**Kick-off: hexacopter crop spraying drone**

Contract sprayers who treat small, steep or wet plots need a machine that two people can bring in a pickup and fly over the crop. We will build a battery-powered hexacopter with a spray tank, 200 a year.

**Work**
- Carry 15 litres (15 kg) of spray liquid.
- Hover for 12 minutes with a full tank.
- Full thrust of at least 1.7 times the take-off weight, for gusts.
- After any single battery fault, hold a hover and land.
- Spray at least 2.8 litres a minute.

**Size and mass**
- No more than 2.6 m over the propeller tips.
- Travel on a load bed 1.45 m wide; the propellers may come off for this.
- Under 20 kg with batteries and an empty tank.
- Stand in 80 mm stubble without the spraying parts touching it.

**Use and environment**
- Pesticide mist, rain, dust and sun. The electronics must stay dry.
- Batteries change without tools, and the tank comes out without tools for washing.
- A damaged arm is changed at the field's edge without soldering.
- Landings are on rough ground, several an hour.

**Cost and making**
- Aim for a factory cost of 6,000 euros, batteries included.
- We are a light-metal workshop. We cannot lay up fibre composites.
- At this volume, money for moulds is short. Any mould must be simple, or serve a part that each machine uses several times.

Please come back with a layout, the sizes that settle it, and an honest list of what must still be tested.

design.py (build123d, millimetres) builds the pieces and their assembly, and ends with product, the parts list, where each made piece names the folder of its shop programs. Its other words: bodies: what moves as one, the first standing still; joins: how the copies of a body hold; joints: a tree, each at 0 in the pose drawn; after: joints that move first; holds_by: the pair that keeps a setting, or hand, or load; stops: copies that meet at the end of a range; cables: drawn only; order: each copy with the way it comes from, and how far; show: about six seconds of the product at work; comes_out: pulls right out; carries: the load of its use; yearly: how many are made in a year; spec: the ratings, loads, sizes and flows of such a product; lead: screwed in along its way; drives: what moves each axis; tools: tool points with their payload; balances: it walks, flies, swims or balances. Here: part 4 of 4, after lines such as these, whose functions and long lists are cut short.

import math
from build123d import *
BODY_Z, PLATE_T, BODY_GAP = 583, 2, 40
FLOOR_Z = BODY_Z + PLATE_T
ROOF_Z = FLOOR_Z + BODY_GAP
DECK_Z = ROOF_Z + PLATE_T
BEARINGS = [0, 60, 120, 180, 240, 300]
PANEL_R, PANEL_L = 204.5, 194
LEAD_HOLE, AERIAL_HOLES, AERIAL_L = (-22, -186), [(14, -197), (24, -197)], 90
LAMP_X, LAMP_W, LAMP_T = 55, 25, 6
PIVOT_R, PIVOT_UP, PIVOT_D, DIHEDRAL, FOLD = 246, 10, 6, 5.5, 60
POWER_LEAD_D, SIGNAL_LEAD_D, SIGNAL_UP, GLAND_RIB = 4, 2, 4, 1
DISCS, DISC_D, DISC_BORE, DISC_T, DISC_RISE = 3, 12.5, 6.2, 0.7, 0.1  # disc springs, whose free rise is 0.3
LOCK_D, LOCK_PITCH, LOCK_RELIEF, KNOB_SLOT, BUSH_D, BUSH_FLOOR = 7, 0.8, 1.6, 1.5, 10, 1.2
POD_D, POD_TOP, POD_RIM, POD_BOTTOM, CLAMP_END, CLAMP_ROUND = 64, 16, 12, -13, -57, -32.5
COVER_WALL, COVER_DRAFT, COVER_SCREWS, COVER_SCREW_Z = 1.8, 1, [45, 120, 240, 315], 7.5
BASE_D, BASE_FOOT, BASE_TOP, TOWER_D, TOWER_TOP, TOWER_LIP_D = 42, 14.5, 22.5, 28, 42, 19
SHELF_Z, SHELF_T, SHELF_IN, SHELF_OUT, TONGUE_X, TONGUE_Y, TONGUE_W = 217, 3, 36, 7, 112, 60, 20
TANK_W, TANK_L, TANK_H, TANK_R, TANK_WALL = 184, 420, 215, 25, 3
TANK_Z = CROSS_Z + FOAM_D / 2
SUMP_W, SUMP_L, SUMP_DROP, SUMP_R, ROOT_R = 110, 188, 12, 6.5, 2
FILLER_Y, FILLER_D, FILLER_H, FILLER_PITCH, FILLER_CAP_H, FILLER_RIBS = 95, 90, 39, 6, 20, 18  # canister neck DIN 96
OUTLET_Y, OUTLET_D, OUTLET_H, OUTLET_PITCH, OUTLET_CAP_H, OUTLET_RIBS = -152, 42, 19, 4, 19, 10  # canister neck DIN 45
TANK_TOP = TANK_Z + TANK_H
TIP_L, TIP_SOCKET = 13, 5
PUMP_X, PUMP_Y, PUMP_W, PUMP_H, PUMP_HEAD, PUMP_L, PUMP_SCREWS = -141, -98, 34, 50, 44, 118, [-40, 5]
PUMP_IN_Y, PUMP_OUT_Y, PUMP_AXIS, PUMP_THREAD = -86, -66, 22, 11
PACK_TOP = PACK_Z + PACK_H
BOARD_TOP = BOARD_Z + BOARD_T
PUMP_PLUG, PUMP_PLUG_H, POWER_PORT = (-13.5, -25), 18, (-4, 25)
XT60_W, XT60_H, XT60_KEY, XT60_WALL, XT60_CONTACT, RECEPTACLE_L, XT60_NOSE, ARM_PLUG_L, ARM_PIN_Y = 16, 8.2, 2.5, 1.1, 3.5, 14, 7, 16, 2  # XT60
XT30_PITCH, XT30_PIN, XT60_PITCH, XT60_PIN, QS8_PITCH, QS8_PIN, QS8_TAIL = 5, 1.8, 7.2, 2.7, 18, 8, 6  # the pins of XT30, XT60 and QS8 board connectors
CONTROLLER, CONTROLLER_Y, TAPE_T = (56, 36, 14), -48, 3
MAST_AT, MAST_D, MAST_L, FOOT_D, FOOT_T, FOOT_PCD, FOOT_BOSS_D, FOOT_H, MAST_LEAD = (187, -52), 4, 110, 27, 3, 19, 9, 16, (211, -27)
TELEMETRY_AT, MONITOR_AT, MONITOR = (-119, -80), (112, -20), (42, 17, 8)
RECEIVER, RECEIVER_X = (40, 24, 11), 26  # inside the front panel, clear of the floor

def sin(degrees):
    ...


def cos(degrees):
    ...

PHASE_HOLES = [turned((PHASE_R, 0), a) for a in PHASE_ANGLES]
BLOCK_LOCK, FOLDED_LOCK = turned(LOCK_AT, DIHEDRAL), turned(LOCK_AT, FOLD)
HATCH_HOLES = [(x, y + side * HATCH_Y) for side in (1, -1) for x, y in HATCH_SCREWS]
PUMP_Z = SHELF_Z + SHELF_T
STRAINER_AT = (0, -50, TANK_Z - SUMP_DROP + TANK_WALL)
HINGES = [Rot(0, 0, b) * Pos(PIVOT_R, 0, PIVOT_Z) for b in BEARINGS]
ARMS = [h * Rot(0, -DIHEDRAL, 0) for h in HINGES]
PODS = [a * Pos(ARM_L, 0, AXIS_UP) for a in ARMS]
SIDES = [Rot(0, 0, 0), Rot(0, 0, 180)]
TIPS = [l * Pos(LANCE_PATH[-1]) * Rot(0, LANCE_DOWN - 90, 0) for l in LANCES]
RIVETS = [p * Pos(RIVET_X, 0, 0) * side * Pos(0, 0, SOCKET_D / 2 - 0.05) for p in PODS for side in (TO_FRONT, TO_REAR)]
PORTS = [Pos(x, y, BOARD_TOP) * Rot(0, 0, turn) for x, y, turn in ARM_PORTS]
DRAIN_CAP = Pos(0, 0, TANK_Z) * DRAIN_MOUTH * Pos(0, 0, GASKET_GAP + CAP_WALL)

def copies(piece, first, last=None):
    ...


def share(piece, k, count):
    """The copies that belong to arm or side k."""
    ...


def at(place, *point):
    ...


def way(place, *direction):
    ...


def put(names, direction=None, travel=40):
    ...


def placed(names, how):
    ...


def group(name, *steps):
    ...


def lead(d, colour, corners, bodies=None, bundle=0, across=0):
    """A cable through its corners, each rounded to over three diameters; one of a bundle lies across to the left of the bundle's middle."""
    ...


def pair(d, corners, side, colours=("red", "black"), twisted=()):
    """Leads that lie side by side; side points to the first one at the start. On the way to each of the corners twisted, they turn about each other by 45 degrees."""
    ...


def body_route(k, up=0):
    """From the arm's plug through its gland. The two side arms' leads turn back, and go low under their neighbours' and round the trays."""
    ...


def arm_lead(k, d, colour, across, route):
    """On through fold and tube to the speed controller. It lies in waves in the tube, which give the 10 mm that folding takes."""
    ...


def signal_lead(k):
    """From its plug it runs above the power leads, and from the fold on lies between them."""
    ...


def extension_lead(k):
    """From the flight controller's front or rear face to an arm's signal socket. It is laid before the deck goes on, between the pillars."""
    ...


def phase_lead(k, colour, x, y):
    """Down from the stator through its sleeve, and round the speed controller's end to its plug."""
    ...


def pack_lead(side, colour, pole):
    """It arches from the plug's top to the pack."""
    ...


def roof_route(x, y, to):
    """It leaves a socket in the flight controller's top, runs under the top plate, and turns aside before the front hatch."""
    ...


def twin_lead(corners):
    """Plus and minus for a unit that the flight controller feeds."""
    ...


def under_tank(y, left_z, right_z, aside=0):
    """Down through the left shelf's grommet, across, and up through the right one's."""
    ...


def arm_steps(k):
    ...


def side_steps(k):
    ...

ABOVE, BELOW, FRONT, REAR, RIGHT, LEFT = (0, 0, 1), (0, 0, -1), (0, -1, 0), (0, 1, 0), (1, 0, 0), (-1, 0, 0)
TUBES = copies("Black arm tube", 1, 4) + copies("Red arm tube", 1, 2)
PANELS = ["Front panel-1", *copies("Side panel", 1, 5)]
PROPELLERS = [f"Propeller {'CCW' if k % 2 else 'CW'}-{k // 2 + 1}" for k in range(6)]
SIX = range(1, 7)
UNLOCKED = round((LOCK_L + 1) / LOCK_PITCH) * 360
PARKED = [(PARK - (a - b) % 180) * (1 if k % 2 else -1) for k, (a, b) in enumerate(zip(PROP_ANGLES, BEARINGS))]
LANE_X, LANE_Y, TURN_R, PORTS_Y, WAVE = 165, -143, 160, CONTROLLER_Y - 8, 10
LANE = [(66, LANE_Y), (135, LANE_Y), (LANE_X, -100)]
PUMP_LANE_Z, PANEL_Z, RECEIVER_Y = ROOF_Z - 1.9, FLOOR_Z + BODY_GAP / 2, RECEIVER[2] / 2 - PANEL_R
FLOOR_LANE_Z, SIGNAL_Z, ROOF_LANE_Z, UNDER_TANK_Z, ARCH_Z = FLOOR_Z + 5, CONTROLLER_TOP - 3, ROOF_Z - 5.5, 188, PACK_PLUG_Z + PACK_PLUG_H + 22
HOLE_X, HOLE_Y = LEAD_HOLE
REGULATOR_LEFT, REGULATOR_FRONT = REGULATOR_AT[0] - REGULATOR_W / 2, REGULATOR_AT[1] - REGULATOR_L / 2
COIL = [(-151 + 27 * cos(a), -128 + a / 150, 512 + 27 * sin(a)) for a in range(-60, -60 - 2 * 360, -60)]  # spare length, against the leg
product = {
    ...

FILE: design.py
    "bodies": {
        "frame": [],
        **{f"lock {n}": [f"Lock screw-{n}", f"Lock ring-{n}"] for n in SIX},
        **{f"arm {k + 1}": [TUBES[k], *[name for piece, count in (
            ("Arm socket", 1), ("Socket bush", 1), ("Friction washer", 2), ("Pivot spacer", 1), ("Tube insert", 1), ("Tube screw", 2), ("Motor mount", 1), ("Pinch screw", 1), ("Mount rivet", 2),
            ("Rivet mandrel", 2), ("Speed controller", 1), ("Controller screw", 2), ("Motor screw", 4), ("Phase sleeve", 3), ("Phase plug", 3), ("Pod cover", 1), ("Cover screw", len(COVER_SCREWS)),
            ("Motor base", 1), ("Stator", 1), ("Bearing outer ring", 2), ("Bearing spacer", 1)) for name in share(piece, k, count)]] for k in range(6)},
        **{f"rotor {k + 1}": [PROPELLERS[k], *[name for piece, count in (("Rotor shaft", 1), ("Inner spacer", 1), ("Shaft washer", 1), ("Shaft screw", 1), ("Rotor bell", 1), ("Rotor ring", 1), ("Magnet set", 1), ("Bearing inner ring", 2),
                              ("Propeller plate", 1), ("Propeller screw", 4)) for name in share(piece, k, count)]] for k in range(6)},
        "pump armature": ["Pump armature-1"],
        "filler cap": ["Filler cap-1", "Filler gasket-1"],
        "drain cap": ["Drain cap-1", "Outlet gasket-2"],
    },
    "joins": [
        *[[f"{a}-{n}", f"{b}-{n}", how] for n in SIX for a, b, how in (("Lock bush", "Root block", "press"), ("Lock ring", "Lock screw", "press"), ("Block bush", "Root block", "press"), ("Lead gland", "Root block", "press"),
                                                                     ("Socket bush", "Arm socket", "press"), ("Rotor shaft", "Rotor bell", "press"), ("Rotor ring", "Rotor bell", "glue"),
                                                                     ("Magnet set", "Rotor ring", "glue"), ("Stator", "Motor base", "glue"))],
        *[[TUBES[n - 1], f"{piece}-{n}", how] for n in SIX for piece, how in (("Arm socket", "glue"), ("Tube insert", "glue"), ("Motor mount", "clamp"))],
        *[[name, f"{seat}-{k + 1}", how] for k in range(6) for piece, seat, how in (("Bearing outer ring", "Motor base", "glue"), ("Floor dowel", "Root block", "press"), ("Deck dowel", "Root block", "press"),
                                                                                  ("Friction washer", "Arm socket", "glue")) for name in share(piece, k, 2)],
        *[[name, f"Motor mount-{k + 1}", "press"] for k in range(6) for name in share("Phase sleeve", k, 3)],
        *[[f"Rivet mandrel-{n}", f"Mount rivet-{n}", "press"] for n in range(1, len(RIVETS) + 1)],
        *[[name, "Top plate-1", "press"] for name in copies("Hatch standoff", 1, len(HATCH_HOLES))],
        *[[f"Hatch gasket-{n}", f"Hatch cover-{n}", "glue"] for n in (1, 2)], *[[f"Panel gasket-{n}", PANELS[n - 1], "glue"] for n in SIX],
        # The cage is TIG-welded
        *[[a, b, "weld"] for n, side, end in ((1, 1, 1), (2, 1, 2), (3, 2, 2), (4, 2, 1)) for a, b in (
            (f"Leg-{n}", f"Joint sleeve-{n}"), (f"Skid-{side}", f"Joint sleeve-{n}"), (f"Leg-{n}", f"Joint sleeve-{4 + n}"), (f"Upper rail-{side}", f"Joint sleeve-{4 + n}"),
            (f"Leg-{n}", f"Corner sleeve-{n}"), (f"Leg-{n}", f"Corner sleeve-{4 + n}"), (f"Lower rail-{side}", f"Corner sleeve-{n}"), (f"Cross tube-{end}", f"Corner sleeve-{n}"), (f"Leg-{n}", f"Shelf-{side}"),
            (f"Leg-{n}", f"Tie rod-{end}"), (f"Tie collar-{2 * end + side - 2}", f"Tie rod-{end}"), (f"Leg-{n}", f"Leg socket-{n}"), (f"Leg flange-{n}", f"Leg socket-{n}"),
            (f"Cross tube-{end}", f"Joint sleeve-{6 + 2 * end + side}"), (f"Tank guard-{side}", f"Joint sleeve-{6 + 2 * end + side}"))],
        ["Front hoop-1", "Tank guard-2", "weld"], ["Front hoop-1", "Leg-1", "weld"],
        *[[name, f"Skid-{k + 1}", how] for k in (0, 1) for piece, how in (("Skid plug", "press"), ("Skid foam", "glue")) for name in share(piece, k, 2)],
        *[[a, f"{b}-{n}", "glue"] for n in (1, 2) for a, b in ((f"Rail foam-{n}", "Skid"), (f"Rail foam-{n + 2}", "Lower rail"), (f"Saddle foam-{n}", "Cross tube"), (f"Short foam-{2 * n - 1}", "Cross tube"),
                                                               (f"Short foam-{2 * n}", "Cross tube"), (f"Post foam-{n}", "Tank guard"), (f"Guard foam-{n}", "Tank guard"))],
        ["Upper foam-1", "Upper rail-1", "glue"], ["Hoop foam-1", "Front hoop-1", "glue"], ["Top foam-1", "Top hoop-1", "glue"],
        # The cord ties the tank down; its pull keeps the hooks' wire round the rails
        *[join for n in (1, 2) for join in ([f"Hoop hook-{n}", "Top hoop-1", "crimp"], [f"Hoop hook-{n}", f"Upper rail-{n}", "tie"])],
        *[[f"Cable tie-{k + 1}", name, "tie"] for k, name in enumerate(("Post foam-1", "Post foam-1", "Post foam-2", "Post foam-2", "Guard foam-1", "Guard foam-2", "Short foam-1", "Short foam-2",
                                                                       "Rail foam-3", "Rail foam-3", "Rail foam-4", "Rail foam-4"))],
        *[[a, f"Lance-{n}", "solder"] for n in (1, 2) for a in ("Boom tube-1", f"Tip boss-{n}", *share("Nozzle boss", n - 1, 2))],
        *[[name, "Boom tube-1", "solder"] for name in copies("Boom boss", 1, 3)], *[[name, "Boom tube-1", "clamp"] for name in copies("Boom clip", 1, 2)],
        *[[f"{a}-1", f"{b}-1", "press"] for a, b in (("Dip hose", "Strainer"), ("Dip hose", "Outlet cock"), ("Suction hose", "Outlet cock"), ("Suction hose", "Pump"), ("Delivery hose", "Pump"), ("Delivery hose", "Inlet tee"))],
        ["Floor grommet-1", "Bottom plate-1", "press"], ["Deck grommet-1", "Top plate-1", "press"], *[[f"Shelf grommet-{k + 1}", f"Shelf-{k // 2 + 1}", "press"] for k in range(4)],
        ["Filler gasket-1", "Filler cap-1", "press"], ["Outlet gasket-1", "Outlet cap-1", "press"], ["Outlet gasket-2", "Drain cap-1", "press"],
        *[[strap, pack, "tie"] for pack in copies("Battery pack", 1, 2) for strap in copies("Battery strap", 1, 2)], *[[f"Lifting strap-{n}", f"Battery pack-{n}", "tie"] for n in (1, 2)],
        *[[f"Battery plug-{n}", f"Battery socket-{n}", "press"] for n in (1, 2)],
        *[[f"{a}-{n}", f"{b}-{n}", "press"] for n in SIX for a, b in (("Arm plug", "Arm receptacle"), ("Signal plug", "Signal socket"))],

        *[[name, f"Speed controller-{k + 1}", "press"] for k in range(6) for name in share("Phase plug", k, 3)],
        *[[name, "Distribution board-1", "solder"] for name in (*copies("Arm receptacle", 1, 6), *copies("Battery socket", 1, 2), "Pump plug-1")],
        *[[a, b, "glue"] for a, b in (("Controller pad-1", "Distribution board-1"), ("Flight controller-1", "Controller pad-1"), ("Receiver-1", "Front panel-1"), ("Telemetry radio-1", "Bottom plate-1"),
                                      ("Status lamp-1", "Front panel-1"), *[(f"Battery pad-{k + 1}", f"Battery tray-{k // 2 + 1}") for k in range(4)], *[(f"Cell monitor-{n}", f"Battery pack-{n}") for n in (1, 2)],
                                      ("Aerial-1", "Bottom plate-1"), ("Aerial-2", "Bottom plate-1"), ("Mast-1", "Mast foot-1"), ("Satellite antenna-1", "Mast-1"),
                                      *[(f"Signal socket-{n}", f"Arm receptacle-{n}") for n in SIX])],
    ],
    "joints": [
        # The lock screw pins the spread arm through the lugs' first hole, and the folded arm through their second; in between, the friction washers hold it.
        *[joint for k, n in enumerate(SIX) for joint in (
            {"name": f"lock {n}", "type": "screw", "on": "frame", "moves": f"lock {n}", "at": at(HINGES[k], BLOCK_LOCK[0], 0, BLOCK_LOCK[1]), "axis": way(HINGES[k], 0, -1, 0),
             "pitch": LOCK_PITCH, "range": [0, UNLOCKED], "comes_out": True},
            {"name": f"fold {n}", "type": "hinge", "on": "frame", "moves": f"arm {n}", "at": at(HINGES[k], 0, 0, 0), "axis": way(HINGES[k], 0, 1, 0), "range": [0, FOLD],
             "after": {f"lock {n}": UNLOCKED, f"rotor {n}": PARKED[k]}, "holds_by": [f"Friction washer-{2 * n - 1}", f"Root block-{n}"]},
            {"name": f"rotor {n}", "type": "hinge", "on": f"arm {n}", "moves": f"rotor {n}", "at": at(PODS[k], 0, 0, BASE_TOP), "axis": way(PODS[k], 0, 0, 1 if k % 2 else -1)})],
        {"name": "pump", "type": "hinge", "on": "frame", "moves": "pump armature", "at": [PUMP_X, 0, PUMP_Z + PUMP_AXIS + 5], "axis": [0, 1, 0]},
        {"name": "filler", "type": "screw", "on": "frame", "moves": "filler cap", "at": [0, FILLER_Y, TANK_TOP + FILLER_H], "axis": [0, 0, 1], "pitch": FILLER_PITCH, "range": [0, 1080], "comes_out": True},
        {"name": "drain", "type": "screw", "on": "frame", "moves": "drain cap", "at": at(DRAIN_CAP, 0, 0, 0), "axis": list(BELOW), "pitch": OUTLET_PITCH, "range": [0, 1080], "comes_out": True},
    ],
    "stops": [{"joint": f"fold {n}", "at": angle, "between": [f"Arm socket-{n}", f"Root block-{n}"]} for n in SIX for angle in (0, FOLD)],
    # 110 KV is 0.087 N m an ampere: 26 A rated, 40 A peak. At 4,300 rpm a propeller takes 3.4 N m and lifts 104 N, twice its share of the take-off weight
    "drives": [*[{"joint": f"rotor {n}", "by": [f"Stator-{n}", f"Magnet set-{n}"], "rated": 2.2, "peak": 3.5, "speed": 25800, "brake": False} for n in SIX],
               {"joint": "pump", "by": ["Pump-1", "Pump armature-1"], "rated": 0.1, "peak": 0.3, "speed": 18000, "brake": False}],
    "tools": [{"on": "Tank-1", "at": [0, 0, TANK_Z + TANK_H / 2], "payload_kg": 15}],
    "balances": True,
    "carries": [{"on": ["Tank-1"], "newtons": 150}],
    # Rails and their loads
    # 44.4 V, 90 A in hover, 156 A rated, 240 A peak: two equally charged packs in parallel, each on its own 8 AWG leads and anti-spark plug, which carry 45, 78 and 120 A.
    #   The live half of each connector is the shrouded one, and a pack's own board cuts off a short circuit. Either pack alone holds a hover. Pulling both plugs cuts all drives.
    #   Rotors 1 to 6, 40 A peak each: a 60 A fuse, arm plug, red and black 12 AWG through the arm, speed controller in the pod, three phase leads with bullet plugs to the stator. No brakes, no encoders.
    #   Pump, 1.2 A: a 5 A fuse and pump plug, red and black lead to the pump regulator, which gives 12 V, 4 A to the pump.
    # 5 V, 1 A: a 1 A fuse and regulator on the distribution board, lead to the flight controller, which feeds receiver, satellite antenna, telemetry radio and status lamp.
    # The floor's grommet, which faces down, vents the bay; the deck's is filled round its leads with sealant, which is left undrawn
    # A braided sleeve keeps an arm's three leads together over the fold; it is left undrawn
    # The thin leads carry their signal and ground cores in the same sheath, and their plugs at the flight controller are left undrawn
    # Signals: a pulse lead from the flight controller to each speed controller, with a plug under the hatch, and to the pump regulator. Disarming by radio, or loss of the link, stops them.
    "cables": [
        *[pack_lead(side, colour, pole) for side in SIDES for colour, pole in (("red", 1), ("black", -1))],
        *[arm_lead(k, POWER_LEAD_D, colour, across, body_route(k)) for k in range(6) for colour, across in (("red", XT60_PITCH / 2), ("black", -XT60_PITCH / 2))],
        *[run(k) for k in range(6) for run in (extension_lead, signal_lead)],
        *[phase_lead(k, colour, x, y) for k in range(6) for colour, (x, y) in zip(("red", "yellow", "black"), PHASE_HOLES)],
        *[lead(1.4, colour, [(POWER_PORT[0] + dx, y, z) for y, z in ((POWER_PORT[1], BOARD_TOP), (POWER_PORT[1], SIGNAL_Z), (CONTROLLER_Y + CONTROLLER[1] / 2, SIGNAL_Z))])
          for colour, dx in (("red", -2.5), ("black", 0), ("yellow", 2.5))],
        *pair(3, [(*PUMP_PLUG, BOARD_TOP + PUMP_PLUG_H), *[(*p, PUMP_LANE_Z) for p in (PUMP_PLUG, (PUMP_PLUG[0], PORTS_Y), (-18, -84), (-18, -122.5), (-64, -122.5), (-64, HOLE_Y), (HOLE_X + 1, HOLE_Y))],
                  (HOLE_X + 1, HOLE_Y, 562), (-66, -182, 481), (-98, -164, 407), (-114, -138, 312), (-136, -116, 292), (-116, -80, 270), *under_tank(-TONGUE_Y, 250, 250, -1),
                  (114, -80, 274), (127, -102, 272), (143, -118, 232), (143, REGULATOR_FRONT, 230)], (1, 0, 0), twisted=(9, 10)),
        *pair(3, [(180, REGULATOR_FRONT, 252), (180, -110, 252), (178, -104, 280), (135, -66, 278), (114, 10, 270), *under_tank(TONGUE_Y, 246, 250)[::-1], (PUMP_X + 8, TONGUE_Y, 246),
                  (PUMP_X + 8, PUMP_Y + PUMP_L, 246)], (1, 0, 0)),
        lead(2, "black", [*roof_route(-24, -120, -68), *[(x, HOLE_Y - 1.2, z) for x, z in ((-68, ROOF_LANE_Z), (HOLE_X - 2, ROOF_LANE_Z - 5), (HOLE_X - 2, 568))], (-73, -160, 544), (-114, -136, 515), *COIL,
                          (-128, -124, 470), (-126, -100, 400), (-129, -84, 340), (-126, -64, 294), *under_tank(-TONGUE_Y, 270, 240, 2.5), (REGULATOR_LEFT, 2.5 - TONGUE_Y, 240)]),
        *twin_lead([*roof_route(-4, -126, -60), *[(x, HOLE_Y + 1.2, z) for x, z in ((-60, ROOF_LANE_Z), (HOLE_X - 2, ROOF_LANE_Z - 5), (HOLE_X - 2, 572))], (-90, -112, BODY_Z - 4),
                    (TELEMETRY_AT[0] + 13 * cos(-48), TELEMETRY_AT[1] + 13 * sin(-48), BODY_Z - 4)]),
        *pair(1.4, [*roof_route(2, -126.5, 59), *[(x, RECEIVER_Y, PANEL_Z + 7) for x in (59, RECEIVER_X + RECEIVER[0] / 2)]], (1, 0, 0), ("red", "black", "white")),
        *twin_lead([*roof_route(15.5, -122.5, 64), (64, -176, PANEL_Z + 5), (LAMP_X, -192, PANEL_Z), (LAMP_X, -PANEL_R - PLATE_T, PANEL_Z)]),
        *twin_lead([*roof_route(20, -119.5, 76), *[(*p, ROOF_LANE_Z) for p in ((104, LANE_Y), *LANE[1:], (LANE_X, MAST_LEAD[1]))], (*MAST_LEAD, ROOF_Z - 14), (*MAST_LEAD, DECK_Z + 12),
                    (MAST_AT[0] + 5, MAST_AT[1] + 5, DECK_Z + MAST_L + 0.2)]),
        *[lead(1.2, "grey", [(x, y, PANEL_Z - RECEIVER[1] / 2), (x, y, FLOOR_Z + 1.5)]) for x, y in AERIAL_HOLES],
        *[lead(2, colour, [at(side, x, y - back, PACK_TOP + z) for x, back, z in ((MONITOR_AT[0] + MONITOR[0] / 2, 0, 4), (146, 0, 4), (144, 14, 16), (112, 44, 15), (98, 44, 12), (98, 44, 0))])
          for side in SIDES for colour, y in (("black", MONITOR_AT[1] - 2), ("blue", MONITOR_AT[1] + 2))],
    ],
    "order": [
        *[step for k in (0, 1) for step in side_steps(k)],
        group("cage", put("@side 1"), put("@cross 1", LEFT), put("@cross 2", LEFT), put("@tie 1", LEFT), put("@tie 2", LEFT), put("@side 2", LEFT),
              {"put": copies("Tank guard", 1, 2), "path": [[0, 0, 30], [0, 280, 0]]}, put("Front hoop-1", FRONT), put(copies("Leg flange", 1, 4), ABOVE)),
        group("boom", put("Boom tube-1"), put("Boom boss-3", RIGHT, 230), put("Boom boss-1", RIGHT, 160), put("Boom boss-2", LEFT, 160), put("@lance 1", RIGHT), put("@lance 2", LEFT),
              put([name for piece in ("Inner nozzle", "Nozzle", "Drain plug") for name in copies(piece, 1, 2)], BELOW), *[put(f"Nozzle-{3 + k}", way(TIPS[k], 0, 0, -1)) for k in (0, 1)],
              put("Inlet tee-1", REAR), placed(copies("Boom clip", 1, 2), "opened")),
        group("outlet", put("Outlet cap-1"), put("Outlet cock-1", ABOVE), put("Cock nut-1", BELOW), put("Outlet gasket-1", BELOW)),
        group("filler", put("Filler cap-1"), put("Filler gasket-1", BELOW)),
        group("drain", put("Drain cap-1"), put("Outlet gasket-2", ABOVE)),
        # The dip hose is pushed into cock and strainer first, and goes in through the neck with them
        group("tank", put("Tank-1"), {"put": ["Strainer-1"], "path": [[0, 0, 60], [0, OUTLET_Y - STRAINER_AT[1], 0], [0, 0, 240]]},
              {**put("@outlet", ABOVE, 18), "lead": OUTLET_PITCH, "at": [0, OUTLET_Y, 0]}, placed("Dip hose-1", "threaded"), {**put("@filler", ABOVE, 18), "lead": FILLER_PITCH, "at": [0, FILLER_Y, 0]},
              {**put("@drain", BELOW, 18), "lead": OUTLET_PITCH, "at": [0, 0, 0]}),
        *[group(f"block {n}", put(f"Root block-{n}"), put(share("Floor dowel", n - 1, 2), BELOW), put(share("Deck dowel", n - 1, 2), ABOVE), put(f"Lock bush-{n}", way(HINGES[n - 1], 0, 1, 0)),
                put(f"Block bush-{n}", way(HINGES[n - 1], -1, 0, 0), 50)) for n in SIX],
        group("board", put("Distribution board-1"), put([*copies("Arm receptacle", 1, 6), *copies("Battery socket", 1, 2), "Pump plug-1"], ABOVE), put(copies("Socket gasket", 1, 2), ABOVE),
              put(copies("Signal socket", 1, 6), ABOVE), put("Controller pad-1", ABOVE), put("Flight controller-1", ABOVE)),
        group("floor", put("Bottom plate-1"), *[put(f"@block {n}", ABOVE) for n in SIX], put(copies("Plate spacer", 9, 10), ABOVE), put(copies("Floor screw", 1, 26), BELOW),
              put(copies("Board post", 1, 8), ABOVE), put(copies("Post screw", 1, 8), BELOW), put("@board", ABOVE), put(copies("Deck pillar", 1, 8), ABOVE),
              put("Floor grommet-1", ABOVE), put(copies("Aerial", 1, 2), ABOVE, 100), put("Telemetry radio-1", BELOW)),
        *[group(f"tray {n}", put(f"Battery tray-{n}"), put(share("Battery pad", n - 1, 2), ABOVE, 50)) for n in (1, 2)],
        *[group(f"pack {n}", put(f"Battery pack-{n}"), put(f"Lifting strap-{n}", FRONT, 130), put(f"Cell monitor-{n}", ABOVE)) for n in (1, 2)],
        group("panel 1", put(PANELS[0]), put(["Panel gasket-1", "Receiver-1"], REAR)),
        *[group(f"panel {k + 1}", put(PANELS[k]), put(f"Panel gasket-{k + 1}", way(Rot(0, 0, BEARINGS[k]), *REAR))) for k in range(1, 6)],
        *[group(f"hatch {n}", put(f"Hatch cover-{n}"), put(f"Hatch gasket-{n}", BELOW)) for n in (1, 2)],
        group("deck", put("Top plate-1"), put(copies("Hatch standoff", 1, len(HATCH_HOLES)), BELOW), put(["Mast foot-1", "Deck grommet-1"], ABOVE), put(copies("Foot screw", 1, 4), ABOVE),
              put(copies("Foot nut", 1, 4), BELOW), put("Mast-1", ABOVE), put("Satellite antenna-1", ABOVE)),
        *[step for k in range(6) for step in arm_steps(k)],
        put("@cage"), put(copies("Shelf grommet", 1, 4), ABOVE),
        {"put": ["Pump-1", "Pump armature-1"], "from": list(LEFT), "travel": 60}, put("Pump regulator-1", RIGHT, 70), put(copies("Shelf screw", 1, 4), BELOW, 220),
        put(["Skid foam-1", "Skid foam-4"], FRONT, 150), put(["Skid foam-2", "Skid foam-3"], REAR, 150), put(["Skid plug-1", "Skid plug-4"], FRONT), put(["Skid plug-2", "Skid plug-3"], REAR),
        put(["Rail foam-1", "Rail foam-3", "Upper foam-1"], RIGHT), put(["Rail foam-2", "Rail foam-4"], LEFT),
        put(["Saddle foam-1", *copies("Short foam", 1, 2)], FRONT, 170), put(["Saddle foam-2", *copies("Short foam", 3, 4)], REAR, 170), put(copies("Post foam", 1, 2), FRONT, 170),
        {"put": ["Guard foam-1"], "path": [[-60, 0, 0], [0, 0, 400]]}, {"put": ["Guard foam-2"], "path": [[60, 0, 0], [0, 0, 400]]}, put("Hoop foam-1", FRONT, 150), placed(copies("Cable tie", 1, 12), "tied"),
        put("@boom", FRONT, 170), put(copies("Clip washer", 1, 2), FRONT), put(copies("Clip screw", 1, 2), FRONT), put(copies("Clip washer", 3, 4), REAR, 15), put(copies("Clip nut", 1, 2), REAR, 15),
        # The tank goes in and out without tools: over the rear cross tube, with the cord unhooked and the suction hose out of its push-in port
        {"put": ["@tank"], "path": [[0, 0, SUMP_DROP + OUTLET_H + 7], [0, 480, 0]]},
        placed(["Top hoop-1", *copies("Hoop hook", 1, 2)], "threaded"), placed("Top foam-1", "threaded"),
        placed("Suction hose-1", "threaded"), placed("Delivery hose-1", "threaded"),
        put("@floor", ABOVE, 80), put(copies("Plate spacer", 1, 8), ABOVE, 50), put(copies("Cage screw", 1, 8), BELOW, 25), placed(copies("Lead tie", 1, 5), "tied"),
        *[put(f"@panel {n}", ABOVE, 60) for n in SIX], put("Status lamp-1", FRONT), put("@deck", ABOVE, 60), put(copies("Deck screw", 1, 34) + copies("Pillar screw", 1, 8), ABOVE),
        # Each arm comes wired. Its plugs pass the block, a side arm's are led on through the open well, the gland is closed round the leads, and once the arm is hinged they are plugged in through a hatch
        *[step for k, n in enumerate(SIX) for step in (
            put(f"Lead gland-{n}", way(HINGES[k], 1, 0, 0), 60), put(f"@arm {n}", way(ARMS[k], 1, 0, 0), 60),
            group(f"pivot {n}", put(f"Pivot screw-{n}"), *[put(name, way(HINGES[k], 0, 1, 0), 50) for name in share("Disc spring", k, DISCS)[::-1]]), put(f"@pivot {n}", way(HINGES[k], 0, -1, 0), 55),
            *[put(f"{piece}-{n}", way(HINGES[k], 0, 1, 0), 20) for piece in ("Pivot washer", "Pivot nut")],
            group(f"lock {n}", put(f"Lock screw-{n}"), put(f"Lock ring-{n}", way(HINGES[k], 0, 1, 0), 50)), put(f"@lock {n}", way(HINGES[k], 0, -1, 0), 50),
            *[{"put": [f"{piece}-{n}"], "path": [way(PORTS[k], 0, XT60_NOSE + 1, 0), [0, 0, 50]]} for piece in ("Arm plug", "Signal plug")])],
        *[put(f"@hatch {n}", ABOVE) for n in (1, 2)], put(copies("Hatch screw", 1, len(HATCH_HOLES)), ABOVE),
        *[put(f"@{name} {n}", ABOVE, 70) for name in ("tray", "pack") for n in (1, 2)], placed(copies("Battery strap", 1, 2), "threaded"), put(copies("Battery plug", 1, 2), ABOVE),
        *[put(names, way(PODS[k], 0, 0, 1)) for k in range(6) for names in (PROPELLERS[k], f"Propeller plate-{k + 1}", share("Propeller screw", k, 4))],
    ],
    "show": [
        {"move": {f"rotor {n}": 360 for n in SIX}, "seconds": 1},
        {"move": {**{f"rotor {n}": 2880 for n in SIX}, "pump": 3600}, "seconds": 2.5, "steady": True},
        {"move": {f"rotor {k + 1}": 3240 + PARKED[k] for k in range(6)}, "seconds": 1},
        {"move": {f"lock {n}": UNLOCKED for n in SIX}, "seconds": 0.7},
        {"move": {f"fold {n}": FOLD for n in SIX}, "seconds": 1.3},
        {"move": {f"lock {n}": 0 for n in SIX}, "seconds": 0.5},
    ],
    "spec": {"grams": 16700, "volts": 44.4, "watts": 3800, "run_hours": 0.2,
             "loads": [{"on": "Motor mount-1", "newtons": 105, "way": way(PODS[0], 0, 0, 1), "at": at(PODS[0], 0, 0, POD_TOP)}],  # a rotor's full thrust
             "flows": [{"of": "water", "bar": 3, "in": [*STRAINER_AT[:2], STRAINER_AT[2] + 8], "out": at(tip, 0, 0, TIP_SOCKET - TIP_L - 3), "bore": 2} for tip in TIPS]},
}
